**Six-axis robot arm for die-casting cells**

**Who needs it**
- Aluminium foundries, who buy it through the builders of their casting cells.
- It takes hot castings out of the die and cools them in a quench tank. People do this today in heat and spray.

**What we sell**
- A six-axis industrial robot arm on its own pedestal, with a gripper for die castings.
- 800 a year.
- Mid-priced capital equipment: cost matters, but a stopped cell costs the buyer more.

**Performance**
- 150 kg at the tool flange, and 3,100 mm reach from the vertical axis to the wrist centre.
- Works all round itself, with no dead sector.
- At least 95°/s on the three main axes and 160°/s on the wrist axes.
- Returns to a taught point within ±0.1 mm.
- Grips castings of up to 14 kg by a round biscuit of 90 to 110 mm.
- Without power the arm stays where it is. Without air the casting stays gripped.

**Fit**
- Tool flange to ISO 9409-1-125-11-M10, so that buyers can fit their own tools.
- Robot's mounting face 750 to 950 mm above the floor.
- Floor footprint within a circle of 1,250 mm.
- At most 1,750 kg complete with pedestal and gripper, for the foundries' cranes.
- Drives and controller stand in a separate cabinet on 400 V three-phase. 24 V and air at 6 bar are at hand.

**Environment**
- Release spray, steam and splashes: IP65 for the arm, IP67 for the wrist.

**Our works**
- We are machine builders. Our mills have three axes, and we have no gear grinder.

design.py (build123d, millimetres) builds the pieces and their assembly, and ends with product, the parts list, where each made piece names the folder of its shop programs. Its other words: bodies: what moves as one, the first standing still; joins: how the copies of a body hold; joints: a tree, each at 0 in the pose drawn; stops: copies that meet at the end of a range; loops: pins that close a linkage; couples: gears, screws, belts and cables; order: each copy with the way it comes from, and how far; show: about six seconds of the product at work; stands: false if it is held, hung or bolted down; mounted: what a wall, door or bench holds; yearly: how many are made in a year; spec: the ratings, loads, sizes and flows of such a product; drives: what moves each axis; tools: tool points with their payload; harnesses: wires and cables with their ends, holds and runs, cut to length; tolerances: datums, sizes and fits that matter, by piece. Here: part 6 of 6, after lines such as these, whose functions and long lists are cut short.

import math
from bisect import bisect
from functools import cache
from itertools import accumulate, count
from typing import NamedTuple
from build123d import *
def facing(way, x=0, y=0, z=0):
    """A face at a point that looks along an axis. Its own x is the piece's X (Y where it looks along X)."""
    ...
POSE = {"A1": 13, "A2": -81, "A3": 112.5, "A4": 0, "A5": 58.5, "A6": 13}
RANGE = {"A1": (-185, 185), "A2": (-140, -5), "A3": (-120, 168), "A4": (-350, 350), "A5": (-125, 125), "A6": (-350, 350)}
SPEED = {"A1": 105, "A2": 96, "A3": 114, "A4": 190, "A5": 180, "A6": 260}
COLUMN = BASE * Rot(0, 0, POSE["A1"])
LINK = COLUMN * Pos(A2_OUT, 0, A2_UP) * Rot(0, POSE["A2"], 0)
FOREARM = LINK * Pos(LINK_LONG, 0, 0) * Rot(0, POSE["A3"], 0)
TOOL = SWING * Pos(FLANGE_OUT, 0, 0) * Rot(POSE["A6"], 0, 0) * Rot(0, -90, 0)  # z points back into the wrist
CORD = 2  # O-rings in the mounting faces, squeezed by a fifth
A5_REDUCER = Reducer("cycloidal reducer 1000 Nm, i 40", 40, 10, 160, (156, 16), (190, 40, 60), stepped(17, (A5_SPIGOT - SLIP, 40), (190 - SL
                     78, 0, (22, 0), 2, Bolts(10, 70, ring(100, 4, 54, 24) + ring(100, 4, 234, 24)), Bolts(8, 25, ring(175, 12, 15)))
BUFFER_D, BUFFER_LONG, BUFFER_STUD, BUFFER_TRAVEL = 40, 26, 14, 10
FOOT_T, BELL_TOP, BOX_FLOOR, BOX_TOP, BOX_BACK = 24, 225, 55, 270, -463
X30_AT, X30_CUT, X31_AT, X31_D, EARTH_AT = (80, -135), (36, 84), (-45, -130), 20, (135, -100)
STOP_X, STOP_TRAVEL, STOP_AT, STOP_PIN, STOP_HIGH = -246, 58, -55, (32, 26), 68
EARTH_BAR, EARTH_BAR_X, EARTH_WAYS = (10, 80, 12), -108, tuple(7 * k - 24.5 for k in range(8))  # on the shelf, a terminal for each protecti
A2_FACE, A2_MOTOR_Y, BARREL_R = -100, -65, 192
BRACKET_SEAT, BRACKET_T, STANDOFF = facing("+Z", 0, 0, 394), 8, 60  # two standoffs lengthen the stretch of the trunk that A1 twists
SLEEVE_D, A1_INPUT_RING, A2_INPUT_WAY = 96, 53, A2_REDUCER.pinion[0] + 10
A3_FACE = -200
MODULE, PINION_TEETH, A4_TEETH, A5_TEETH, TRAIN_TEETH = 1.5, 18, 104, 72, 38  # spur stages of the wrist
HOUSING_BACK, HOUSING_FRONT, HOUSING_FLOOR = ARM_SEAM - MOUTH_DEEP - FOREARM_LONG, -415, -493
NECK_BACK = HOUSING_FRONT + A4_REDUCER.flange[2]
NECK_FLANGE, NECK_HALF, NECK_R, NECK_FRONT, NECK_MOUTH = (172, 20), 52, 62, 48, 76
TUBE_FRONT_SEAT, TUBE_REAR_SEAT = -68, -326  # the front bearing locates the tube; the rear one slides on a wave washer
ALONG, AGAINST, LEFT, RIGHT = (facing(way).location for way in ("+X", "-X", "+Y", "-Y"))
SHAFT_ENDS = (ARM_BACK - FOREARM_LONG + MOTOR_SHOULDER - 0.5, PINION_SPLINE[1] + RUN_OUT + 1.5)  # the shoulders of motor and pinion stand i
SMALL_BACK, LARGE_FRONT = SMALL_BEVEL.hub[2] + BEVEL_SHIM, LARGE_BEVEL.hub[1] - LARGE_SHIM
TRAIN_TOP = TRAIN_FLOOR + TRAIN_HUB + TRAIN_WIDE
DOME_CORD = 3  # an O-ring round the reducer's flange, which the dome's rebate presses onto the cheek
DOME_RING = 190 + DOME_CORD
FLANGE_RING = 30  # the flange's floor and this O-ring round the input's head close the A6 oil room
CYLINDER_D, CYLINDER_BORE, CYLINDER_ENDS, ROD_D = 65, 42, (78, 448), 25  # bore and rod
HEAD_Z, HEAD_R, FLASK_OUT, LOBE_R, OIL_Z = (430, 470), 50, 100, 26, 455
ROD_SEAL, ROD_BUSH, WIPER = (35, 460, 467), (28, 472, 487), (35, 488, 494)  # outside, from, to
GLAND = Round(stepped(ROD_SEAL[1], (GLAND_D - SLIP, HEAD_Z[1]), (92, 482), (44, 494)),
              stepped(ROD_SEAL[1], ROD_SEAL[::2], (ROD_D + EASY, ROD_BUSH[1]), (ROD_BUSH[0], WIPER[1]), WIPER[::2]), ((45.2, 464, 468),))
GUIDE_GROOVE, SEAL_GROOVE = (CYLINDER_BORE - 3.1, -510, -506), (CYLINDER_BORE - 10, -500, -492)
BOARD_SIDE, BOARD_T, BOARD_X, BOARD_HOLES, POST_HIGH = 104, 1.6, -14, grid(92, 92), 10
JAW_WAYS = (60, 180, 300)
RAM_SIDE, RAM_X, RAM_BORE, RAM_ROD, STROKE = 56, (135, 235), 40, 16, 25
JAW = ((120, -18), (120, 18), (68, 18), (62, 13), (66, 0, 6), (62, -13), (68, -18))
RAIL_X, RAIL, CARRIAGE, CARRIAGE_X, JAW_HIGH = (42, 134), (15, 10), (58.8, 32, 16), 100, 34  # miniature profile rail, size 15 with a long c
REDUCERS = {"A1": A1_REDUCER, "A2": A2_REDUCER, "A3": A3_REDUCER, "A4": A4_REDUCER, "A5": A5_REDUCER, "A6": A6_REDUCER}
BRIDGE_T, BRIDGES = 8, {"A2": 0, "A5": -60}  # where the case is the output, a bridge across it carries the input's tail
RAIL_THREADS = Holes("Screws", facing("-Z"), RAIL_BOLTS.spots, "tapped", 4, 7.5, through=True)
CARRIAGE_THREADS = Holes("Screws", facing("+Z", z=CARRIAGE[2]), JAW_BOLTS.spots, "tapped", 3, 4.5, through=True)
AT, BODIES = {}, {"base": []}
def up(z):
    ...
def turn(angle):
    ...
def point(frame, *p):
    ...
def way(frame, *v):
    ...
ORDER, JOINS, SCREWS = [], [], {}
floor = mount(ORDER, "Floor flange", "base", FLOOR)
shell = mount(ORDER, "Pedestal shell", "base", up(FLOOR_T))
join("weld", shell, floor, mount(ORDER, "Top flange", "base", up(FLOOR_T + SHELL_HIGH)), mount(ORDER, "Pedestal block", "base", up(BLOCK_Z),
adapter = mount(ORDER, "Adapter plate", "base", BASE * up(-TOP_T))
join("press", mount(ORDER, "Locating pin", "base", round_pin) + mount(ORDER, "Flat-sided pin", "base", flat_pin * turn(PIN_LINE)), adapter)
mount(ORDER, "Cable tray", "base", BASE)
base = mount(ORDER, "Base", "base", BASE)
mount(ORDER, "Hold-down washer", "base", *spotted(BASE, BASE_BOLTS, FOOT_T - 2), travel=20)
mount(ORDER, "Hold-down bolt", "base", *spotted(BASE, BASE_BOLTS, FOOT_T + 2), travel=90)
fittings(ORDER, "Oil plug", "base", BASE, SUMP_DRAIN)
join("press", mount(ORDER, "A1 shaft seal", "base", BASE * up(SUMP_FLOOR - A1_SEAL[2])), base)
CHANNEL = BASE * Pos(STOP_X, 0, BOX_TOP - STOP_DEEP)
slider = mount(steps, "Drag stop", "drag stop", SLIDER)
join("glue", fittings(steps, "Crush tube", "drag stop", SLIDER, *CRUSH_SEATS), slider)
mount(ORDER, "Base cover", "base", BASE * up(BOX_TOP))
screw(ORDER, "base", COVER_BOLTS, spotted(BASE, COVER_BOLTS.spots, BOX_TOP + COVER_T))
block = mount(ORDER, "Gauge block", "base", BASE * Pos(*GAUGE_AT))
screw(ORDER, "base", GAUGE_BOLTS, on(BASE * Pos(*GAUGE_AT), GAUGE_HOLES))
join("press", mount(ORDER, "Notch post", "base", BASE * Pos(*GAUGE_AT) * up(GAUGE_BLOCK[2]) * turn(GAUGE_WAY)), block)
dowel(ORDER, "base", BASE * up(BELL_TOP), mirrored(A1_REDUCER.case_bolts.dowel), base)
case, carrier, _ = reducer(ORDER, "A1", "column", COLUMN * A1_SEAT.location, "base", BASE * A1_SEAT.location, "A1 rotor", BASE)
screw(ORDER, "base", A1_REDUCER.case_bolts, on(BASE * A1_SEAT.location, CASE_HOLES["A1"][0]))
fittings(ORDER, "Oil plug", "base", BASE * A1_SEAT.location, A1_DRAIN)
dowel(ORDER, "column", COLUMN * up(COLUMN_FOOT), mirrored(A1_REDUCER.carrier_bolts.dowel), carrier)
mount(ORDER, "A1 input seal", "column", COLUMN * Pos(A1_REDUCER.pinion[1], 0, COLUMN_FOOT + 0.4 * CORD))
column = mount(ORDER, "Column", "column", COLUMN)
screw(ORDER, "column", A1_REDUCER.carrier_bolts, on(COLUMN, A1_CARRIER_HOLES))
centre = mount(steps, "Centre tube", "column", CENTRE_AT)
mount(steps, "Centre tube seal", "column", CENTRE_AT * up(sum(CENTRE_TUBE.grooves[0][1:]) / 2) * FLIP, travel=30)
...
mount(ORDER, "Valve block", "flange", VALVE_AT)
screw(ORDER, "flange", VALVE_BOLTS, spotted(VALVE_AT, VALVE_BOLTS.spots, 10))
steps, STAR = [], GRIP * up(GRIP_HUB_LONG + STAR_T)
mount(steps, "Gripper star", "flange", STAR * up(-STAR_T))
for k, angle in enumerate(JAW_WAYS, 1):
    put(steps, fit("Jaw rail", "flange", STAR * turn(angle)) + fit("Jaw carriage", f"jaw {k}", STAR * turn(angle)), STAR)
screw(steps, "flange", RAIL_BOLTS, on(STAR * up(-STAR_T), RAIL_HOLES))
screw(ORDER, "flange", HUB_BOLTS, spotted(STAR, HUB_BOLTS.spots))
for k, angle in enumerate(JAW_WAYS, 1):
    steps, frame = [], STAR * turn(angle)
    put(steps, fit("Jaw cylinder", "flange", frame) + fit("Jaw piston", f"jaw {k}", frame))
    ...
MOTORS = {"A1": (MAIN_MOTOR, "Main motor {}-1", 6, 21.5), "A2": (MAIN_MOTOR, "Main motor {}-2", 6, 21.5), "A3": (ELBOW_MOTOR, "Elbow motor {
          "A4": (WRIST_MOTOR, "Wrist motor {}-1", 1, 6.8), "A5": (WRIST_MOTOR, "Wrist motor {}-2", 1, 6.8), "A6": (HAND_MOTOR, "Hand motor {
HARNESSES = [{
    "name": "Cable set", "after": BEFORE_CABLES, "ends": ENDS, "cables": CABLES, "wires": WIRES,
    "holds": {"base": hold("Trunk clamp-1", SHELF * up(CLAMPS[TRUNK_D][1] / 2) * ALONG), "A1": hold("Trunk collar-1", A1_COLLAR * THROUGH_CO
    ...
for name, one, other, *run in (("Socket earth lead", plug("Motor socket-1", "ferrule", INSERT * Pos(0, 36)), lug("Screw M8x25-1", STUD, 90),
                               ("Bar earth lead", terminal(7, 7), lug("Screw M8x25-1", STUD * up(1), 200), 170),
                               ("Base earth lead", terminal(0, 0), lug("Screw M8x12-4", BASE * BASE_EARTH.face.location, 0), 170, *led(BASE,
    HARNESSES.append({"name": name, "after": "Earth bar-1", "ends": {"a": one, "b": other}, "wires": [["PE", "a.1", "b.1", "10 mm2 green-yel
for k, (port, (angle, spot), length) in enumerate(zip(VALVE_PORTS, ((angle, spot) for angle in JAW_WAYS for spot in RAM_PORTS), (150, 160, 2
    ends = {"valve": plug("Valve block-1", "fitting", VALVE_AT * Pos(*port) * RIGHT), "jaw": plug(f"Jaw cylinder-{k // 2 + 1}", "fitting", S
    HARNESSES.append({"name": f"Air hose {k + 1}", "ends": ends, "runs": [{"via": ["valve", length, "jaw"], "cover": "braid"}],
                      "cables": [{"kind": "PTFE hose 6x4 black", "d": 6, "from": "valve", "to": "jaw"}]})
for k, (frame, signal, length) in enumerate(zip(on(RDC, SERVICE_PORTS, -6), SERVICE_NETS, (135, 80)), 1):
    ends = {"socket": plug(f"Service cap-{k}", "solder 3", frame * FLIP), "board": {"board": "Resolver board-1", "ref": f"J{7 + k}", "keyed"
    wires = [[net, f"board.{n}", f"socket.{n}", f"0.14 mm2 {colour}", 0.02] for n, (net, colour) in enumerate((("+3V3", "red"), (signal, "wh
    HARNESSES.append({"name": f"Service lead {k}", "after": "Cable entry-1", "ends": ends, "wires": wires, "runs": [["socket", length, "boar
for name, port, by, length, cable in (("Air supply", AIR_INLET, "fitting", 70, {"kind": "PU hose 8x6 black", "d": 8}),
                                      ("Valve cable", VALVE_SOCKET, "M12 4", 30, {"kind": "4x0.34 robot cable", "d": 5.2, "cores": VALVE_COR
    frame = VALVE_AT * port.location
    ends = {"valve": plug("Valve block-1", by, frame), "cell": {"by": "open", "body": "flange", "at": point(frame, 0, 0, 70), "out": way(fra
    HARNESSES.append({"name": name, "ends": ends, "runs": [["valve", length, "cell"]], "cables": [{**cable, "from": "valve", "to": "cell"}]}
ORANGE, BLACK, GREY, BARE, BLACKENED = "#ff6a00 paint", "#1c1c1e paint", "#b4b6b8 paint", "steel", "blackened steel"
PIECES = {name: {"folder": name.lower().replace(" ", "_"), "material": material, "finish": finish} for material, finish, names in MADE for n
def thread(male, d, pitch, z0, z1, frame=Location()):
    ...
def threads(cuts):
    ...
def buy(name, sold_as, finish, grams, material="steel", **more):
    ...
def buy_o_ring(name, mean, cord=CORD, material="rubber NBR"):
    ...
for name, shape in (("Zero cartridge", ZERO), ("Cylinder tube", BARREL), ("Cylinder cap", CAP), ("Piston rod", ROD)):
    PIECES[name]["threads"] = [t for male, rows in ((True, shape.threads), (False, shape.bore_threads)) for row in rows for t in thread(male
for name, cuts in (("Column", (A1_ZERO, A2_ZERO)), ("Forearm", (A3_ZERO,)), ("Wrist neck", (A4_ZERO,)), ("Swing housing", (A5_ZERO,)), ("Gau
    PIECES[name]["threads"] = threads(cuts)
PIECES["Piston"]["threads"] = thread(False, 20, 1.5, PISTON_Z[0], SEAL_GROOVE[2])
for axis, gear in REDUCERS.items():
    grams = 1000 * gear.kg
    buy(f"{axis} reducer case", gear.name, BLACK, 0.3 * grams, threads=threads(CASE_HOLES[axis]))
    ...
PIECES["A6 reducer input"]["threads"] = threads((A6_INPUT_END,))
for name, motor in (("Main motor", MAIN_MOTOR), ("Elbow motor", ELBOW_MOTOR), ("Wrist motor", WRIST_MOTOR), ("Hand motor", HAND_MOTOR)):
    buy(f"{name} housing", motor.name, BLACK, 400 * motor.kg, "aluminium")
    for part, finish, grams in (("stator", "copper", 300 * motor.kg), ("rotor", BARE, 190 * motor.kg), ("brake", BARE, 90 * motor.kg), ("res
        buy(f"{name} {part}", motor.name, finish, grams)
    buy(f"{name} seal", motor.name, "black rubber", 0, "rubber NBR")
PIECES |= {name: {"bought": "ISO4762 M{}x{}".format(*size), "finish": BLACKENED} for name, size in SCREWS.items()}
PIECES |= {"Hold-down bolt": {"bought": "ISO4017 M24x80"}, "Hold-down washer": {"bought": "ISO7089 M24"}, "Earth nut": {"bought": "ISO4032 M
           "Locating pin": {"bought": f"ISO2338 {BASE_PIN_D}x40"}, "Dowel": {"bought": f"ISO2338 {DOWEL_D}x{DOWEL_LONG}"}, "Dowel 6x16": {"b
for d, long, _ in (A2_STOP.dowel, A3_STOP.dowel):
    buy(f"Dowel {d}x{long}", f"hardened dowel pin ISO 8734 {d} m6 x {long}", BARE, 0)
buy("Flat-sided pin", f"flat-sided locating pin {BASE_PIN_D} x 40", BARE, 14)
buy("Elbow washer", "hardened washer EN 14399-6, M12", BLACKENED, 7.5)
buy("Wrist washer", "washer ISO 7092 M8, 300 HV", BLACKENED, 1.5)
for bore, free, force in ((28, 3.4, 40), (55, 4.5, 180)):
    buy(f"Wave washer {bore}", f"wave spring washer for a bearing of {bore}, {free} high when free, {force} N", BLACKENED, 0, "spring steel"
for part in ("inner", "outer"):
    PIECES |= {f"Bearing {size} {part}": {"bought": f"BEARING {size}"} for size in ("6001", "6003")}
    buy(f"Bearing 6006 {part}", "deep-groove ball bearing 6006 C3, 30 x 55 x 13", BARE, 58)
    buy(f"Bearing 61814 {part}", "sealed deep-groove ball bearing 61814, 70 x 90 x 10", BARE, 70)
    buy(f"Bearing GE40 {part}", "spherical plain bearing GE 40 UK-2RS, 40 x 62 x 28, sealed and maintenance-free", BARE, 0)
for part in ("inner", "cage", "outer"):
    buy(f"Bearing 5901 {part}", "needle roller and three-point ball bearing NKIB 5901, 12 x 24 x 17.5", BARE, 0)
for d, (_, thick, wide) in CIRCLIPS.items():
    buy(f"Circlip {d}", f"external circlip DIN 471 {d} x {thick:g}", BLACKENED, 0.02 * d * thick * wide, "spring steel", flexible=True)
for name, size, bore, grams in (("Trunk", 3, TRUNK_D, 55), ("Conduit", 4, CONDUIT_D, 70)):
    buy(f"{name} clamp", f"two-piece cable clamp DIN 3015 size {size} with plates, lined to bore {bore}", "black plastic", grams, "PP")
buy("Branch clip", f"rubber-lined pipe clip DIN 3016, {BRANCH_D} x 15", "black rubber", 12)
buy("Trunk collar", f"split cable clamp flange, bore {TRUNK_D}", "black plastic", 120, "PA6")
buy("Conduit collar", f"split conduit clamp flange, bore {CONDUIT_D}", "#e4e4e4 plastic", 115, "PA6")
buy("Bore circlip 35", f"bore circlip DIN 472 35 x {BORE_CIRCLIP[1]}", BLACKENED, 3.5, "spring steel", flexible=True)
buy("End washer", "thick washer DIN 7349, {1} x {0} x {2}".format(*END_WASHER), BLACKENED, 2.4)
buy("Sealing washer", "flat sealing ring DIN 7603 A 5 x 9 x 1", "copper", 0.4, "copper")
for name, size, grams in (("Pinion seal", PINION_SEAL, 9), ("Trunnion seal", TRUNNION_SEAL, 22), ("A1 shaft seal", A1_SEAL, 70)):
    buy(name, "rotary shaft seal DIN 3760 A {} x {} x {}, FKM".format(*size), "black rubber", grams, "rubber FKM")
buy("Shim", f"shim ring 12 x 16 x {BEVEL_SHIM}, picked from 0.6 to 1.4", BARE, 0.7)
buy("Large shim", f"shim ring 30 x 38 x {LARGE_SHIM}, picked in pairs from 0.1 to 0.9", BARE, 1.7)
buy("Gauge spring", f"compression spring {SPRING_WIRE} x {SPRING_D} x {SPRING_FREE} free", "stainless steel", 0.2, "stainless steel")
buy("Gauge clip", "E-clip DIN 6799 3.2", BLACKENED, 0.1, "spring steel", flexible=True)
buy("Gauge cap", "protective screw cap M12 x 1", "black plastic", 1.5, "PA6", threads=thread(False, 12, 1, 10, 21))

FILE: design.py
buy("End cap", f"sealing end cap {NECK_MOUTH} x 8, rubber on steel", "black rubber", 45)
buy("Oil plug", "screw plug DIN 908 M10 x 1 with seal", BLACKENED, 8, threads=thread(True, 10, 1, 0, -8))
buy("Buffer", f"polyurethane stop buffer {BUFFER_D} x {BUFFER_LONG} on a steel core that ends its travel at {BUFFER_TRAVEL}, M12 stud", "black plastic", 140, threads=thread(True, 12, 1.75, 0, -BUFFER_STUD))
buy("Piston seal", f"polyurethane piston seal with back-up ring, {CYLINDER_BORE} x {SEAL_GROOVE[0]} x 8, 400 bar", "black rubber", 4, "rubber PU")
buy("Guide ring", f"split piston guide ring {CYLINDER_BORE} x {GUIDE_GROOVE[0]:g} x 4, PTFE and bronze", "brown plastic", 2.3, "PTFE", flexible=True)
buy("Rod bush", f"wrapped PTFE-lined bush {ROD_D} x {ROD_BUSH[0]} x {ROD_BUSH[2] - ROD_BUSH[1]}", BARE, 14)
buy("Wiper", f"press-in rod wiper {ROD_D} x {WIPER[0]} x 6", "black rubber", 6, "rubber NBR")
buy_o_ring("A1 input seal", A1_INPUT_RING)
buy_o_ring("Dome seal", DOME_RING, DOME_CORD)
buy_o_ring("Flange seal", FLANGE_RING)
buy_o_ring("Centre tube seal", SLEEVE_D - 0.8 * CORD)

buy_o_ring("Gland seal", GLAND.grooves[0][0] + 2.4, 3, "rubber PU")  # hydraulic polyurethane of 93 Shore A, which bears 400 bar without a back-up ring
buy("Rod seal", f"hydraulic rod seal {ROD_D} x 35 x 7, 400 bar", "black rubber", 3, "rubber NBR")
buy("Gaiter", "conical disc bellows of rubbered cloth with a filter vent, cuffs 92 / 25, folds 120 to 48, 55 long closed and 450 open", "black rubber", 150, "rubber NBR")
buy("Gaiter clamp", "one-ear hose clamp 98 x 7", "stainless steel", 18, "stainless steel")
buy("Cuff clamp", "one-ear hose clamp 30 x 7", "stainless steel", 6, "stainless steel")
buy("Accumulator", "diaphragm accumulator 1 l, 400 bar, nitrogen at 130 bar", BLACK, 3600, threads=thread(True, 16, 1.5, 0, -11))
buy("Pressure gauge", "pressure gauge 40, 600 bar, M10 x 1", "stainless steel", 90, threads=thread(True, 10, 1, 0, -8))
buy("Filling valve", "test and filling coupling M10 x 1, 400 bar", "zinc steel", 45, threads=thread(True, 10, 1, 0, -8))
buy("Bursting disc", "bursting disc in a screw plug M10 x 1, lets go at 400 bar", "stainless steel", 16, "stainless steel", threads=thread(True, 10, 1, 0, -8))
buy("Breather", "breather filter M5, sintered, 5 um, with a water-repellent PTFE membrane", "stainless steel", 3, "stainless steel", threads=thread(True, 5, 0.8, 0, -5))
buy("Service cap", "service socket with cap, M20 x 1.5", "black plastic", 14, "PA6", threads=thread(True, 20, 1.5, 0, -6))
buy("Board post", f"hexagon standoff M3 x {POST_HIGH}, male and female", "brass", 2, "brass", threads=thread(True, 3, 0.5, 0, -5) + thread(False, 3, 0.5, POST_HIGH, POST_HIGH - 8))
buy("Standoff", f"steel hexagon standoff M8 x {STANDOFF}, male and female", "zinc steel", 68, threads=thread(True, 8, 1.25, 0, -14) + thread(False, 8, 1.25, STANDOFF, STANDOFF - 16))
buy("Earth bar", f"brass earth terminal bar, {len(EARTH_WAYS)} ways of 16 mm2, 63 A", "brass", 70, "brass")
buy("Cable entry", "split cable entry plate with 7 grommets", "black plastic", 15, "PA6")
buy("Motor socket", "latched heavy-duty connector pair 16B with motor cable: three modules of 3 contacts 40 A and 4 of 10 A, 830 V; one of 12 contacts 10 A; frame earth 10 mm2",
    BLACK, 320, "aluminium")
buy("Motor cable", PIECES["Motor socket"]["bought"], "black plastic", 700, "aluminium")
buy("Data socket", "circular panel socket M20, 4 contacts, 24 V 2 A", "zinc steel", 60, "brass", threads=thread(True, X31_D, 1.5, 0, -14) + thread(True, 22, 1, 6, 22))
buy("Data socket nut", "lock nut M20 x 1.5", "zinc steel", 10, "brass", threads=thread(False, X31_D, 1.5, 0, 5))
buy("Data cable", "data cable with screwed circular plug, 24 V 2 A", "black plastic", 130, "aluminium", threads=thread(False, 22, 1, 8, 22))
buy("Valve block", "valve block, three 5/2 solenoid valves 24 V 1 W, with regulator, 8 bar", BLACK, 1900, "aluminium")
buy("Jaw cylinder", f"double-acting air cylinder {RAM_BORE} x {STROKE} with pilot-operated check valve, 8 bar, 150 C", BLACK, 760, "aluminium")
buy("Jaw piston", PIECES["Jaw cylinder"]["bought"], "chrome", 190, threads=thread(True, 12, 1.75, JAW[0][0], JAW[0][0] - 16, facing("+X", z=RAM_SIDE / 2).location))
buy("Jaw rail", f"miniature profile rail 15 x {RAIL_X[1] - RAIL_X[0]}, screwed from below, with long carriage", "stainless steel", 95, threads=threads((RAIL_THREADS,)))
buy("Jaw carriage", PIECES["Jaw rail"]["bought"], "stainless steel", 92, threads=threads((CARRIAGE_THREADS,)))

# ---------------------------------------------------------------- Motion
JOINTS, COUPLES = [], []


def joint(name, on_body, moves, frame, kind="hinge", **more):
    JOINTS.append({"name": name, "type": kind, "on": on_body, "moves": moves, "at": point(frame), "axis": way(frame), **more})


def geared(name, on_body, frame, drive, ratio, follower, driver, **more):
    joint(name, on_body, name, frame)
    COUPLES.append({"follows": name, "drive": drive, "ratio": ratio, "between": [follower, driver], **more})


AXES = (("A1", "base", "column", COLUMN * up(BELL_TOP)), ("A2", "column", "link arm", LINK * LEFT * up(A2_FACE)), ("A3", "link arm", "forearm", FOREARM * LEFT * up(A3_FACE)),
        ("A4", "forearm", "neck", LINE * up(NECK_BACK)), ("A5", "neck", "swing", A5_CASE), ("A6", "swing", "flange", BELOW))
for axis, on_body, moves, frame in AXES:
    joint(axis, on_body, moves, frame, range=[end - POSE[axis] for end in RANGE[axis]])
for axis, name, on_body, frame, sense in (("A1", "A1 rotor", "column", MOTOR_AT["A1"], 1), ("A2", "A2 rotor", "column", MOTOR_AT["A2"], -1), ("A3", "A3 rotor", "forearm", MOTOR_AT["A3"], 1),
                                          ("A4", "A4 input", "forearm", LINE * up(NECK_BACK), 1), ("A5", "A5 input", "neck", A5_CASE, -1), ("A6", "A6 input", "swing", A6_APEX, 1)):
    geared(name, on_body, frame, axis, sense * REDUCERS[axis].ratio, f"{axis} reducer input-1", f"{axis} reducer {'case' if axis in BRIDGES else 'carrier'}-1", unit=True)
geared("A4 shaft", "forearm", LINE_AT["A4"] * up(HOUSING_BACK), "A4 input", -A4_TEETH / PINION_TEETH, "A4 pinion-1", "A4 gear-1")
geared("A5 tube", "neck", AXIS * up(TUBE_FRONT_SEAT), "A5 input", 1, "Large bevel-1", "Large bevel-2")
geared("second cross shaft", "swing", CROSS[1][1] * up(NECK_HALF), "A6 input", -1, "Small bevel-3", "Small bevel-4")
geared("idler", "swing", IDLER_AXIS * up(TRAIN_TOP), "second cross shaft", -1, "Idler-1", "Train gear-2")
geared("first cross shaft", "swing", SIDEWAYS * up(NECK_HALF), "idler", -1, "Train gear-1", "Idler-1")
geared("A5 cage", "forearm", LINE_AT["A5"] * up(SHAFT_ENDS[0]), "A4", -A5_TEETH / PINION_TEETH, "A5 pinion-1", "A5 gear-1")
geared("A5 shaft", "A5 cage", LINE_AT["A5"] * up(SHAFT_ENDS[0]), "A5 tube", -A5_TEETH / PINION_TEETH, "A5 pinion-1", "A5 gear-1")
geared("A6 cage", "A5 tube", AXIS * up(-SMALL_BACK), "A5", A5_REDUCER.ratio - 1, "Small bevel-1", "Small bevel-2")
geared("A6 shaft", "A6 cage", AXIS * up(-SMALL_BACK), "first cross shaft", 1, "Small bevel-1", "Small bevel-2")
joint("balancer pivot", "column", "cylinder", REAR_EYE * LEFT)
joint("balancer stroke", "cylinder", "rod", CYLINDER * up(HEAD_Z[0]), "slide")
joint("drag stop", "base", "drag stop", CHANNEL * Pos(0, STOP_AT) * LEFT, "slide", range=[-STOP_TRAVEL - STOP_AT, STOP_TRAVEL - STOP_AT])
JAWS = [f"jaw {k}" for k in (1, 2, 3)]
for name, angle in zip(JAWS, JAW_WAYS):
    joint(name, "flange", name, STAR * turn(angle) * Pos(RAM_X[0], 0, RAM_SIDE / 2) * AGAINST, "slide", range=[0, STROKE])

# Rated and peak torque at each joint, N m: the lesser of what the motor gives through its gearing, at 85 %, and what the reducer bears.
# A2 holds the stretched arm only together with the counterbalance. The A6 motor turns with A4 as well as A5; "with" names one
DRIVES = [{"joint": axis, "by": [MOTORS[axis][1].format(part) for part in ("stator", "rotor")], "rated": rated, "peak": peak, "speed": SPEED[axis], "brake": True, **more}
          for axis, rated, peak, more in (("A1", 5000, 11000, {}), ("A2", 6660, 15000, {}), ("A3", 4480, 9000, {}),
                                          ("A4", 1000, 2400, {}), ("A5", 1000, 2400, {"with": "A4"}), ("A6", 490, 1200, {"with": "A5"}))]
DRIVES += [{"joint": name, "by": [f"Jaw cylinder-{k}", f"Jaw piston-{k}"], "rated": 680, "peak": 750, "speed": 100} for k, name in enumerate(JAWS, 1)]  # at 6 bar

product = {
    "name": "Six-axis industrial robot, 150 kg at 3,100 mm, with pedestal and casting gripper",
    "yearly": 800,
    "pieces": PIECES,
    "bodies": BODIES,
    "joins": JOINS,
    "joints": JOINTS,
    "couples": COUPLES,
    "loops": [{"between": ["rod", "link arm"], "at": point(FRONT_EYE), "axis": way(FRONT_EYE * LEFT)}],
    "stops": [{"joint": "drag stop", "at": side * STOP_TRAVEL - STOP_AT, "between": [f"Crush tube-{k}", "Base-1"]} for k, side in ((1, 1), (2, -1))],
    "tolerances": {"together": [["Tool adapter", "Hanger top"]]},  # the holes of their two dowels are reamed through both, which then stay a pair
    "drives": DRIVES,
    "tools": [{"on": "Tool flange-1", "at": point(TOOL), "payload_kg": 150}],
    "harnesses": HARNESSES,
    "order": ORDER,
    "show": [{"move": {"A1": -75, "A2": -8, "A3": -22, "A4": 0, "A5": 30, "A6": 0}, "seconds": 1.2},
             {"move": {"A2": 22, "A3": -52, "A4": 35, "A5": -35, "A6": -60}, "seconds": 1},
             {"move": dict.fromkeys(JAWS, STROKE), "seconds": 0.4},
             {"move": {"A2": -15, "A3": -12, "A4": 0, "A5": 0, "A6": 0}, "seconds": 0.9},
             {"move": {"A1": 40, "A4": -45, "A5": 20, "A6": 120}, "seconds": 1.3},
             {"move": {"A1": 0, "A2": 14, "A3": -6, "A4": 0, "A5": -8, "A6": 0}, "seconds": 1},
             {"move": dict.fromkeys(JAWS, 0), "seconds": 0.4}],
    "stands": False,
    "mounted": ["Floor flange-1"],  # by sixteen anchors, which belong to the floor
    "spec": {"grams": 1105000 + 432000 + 33000},
}
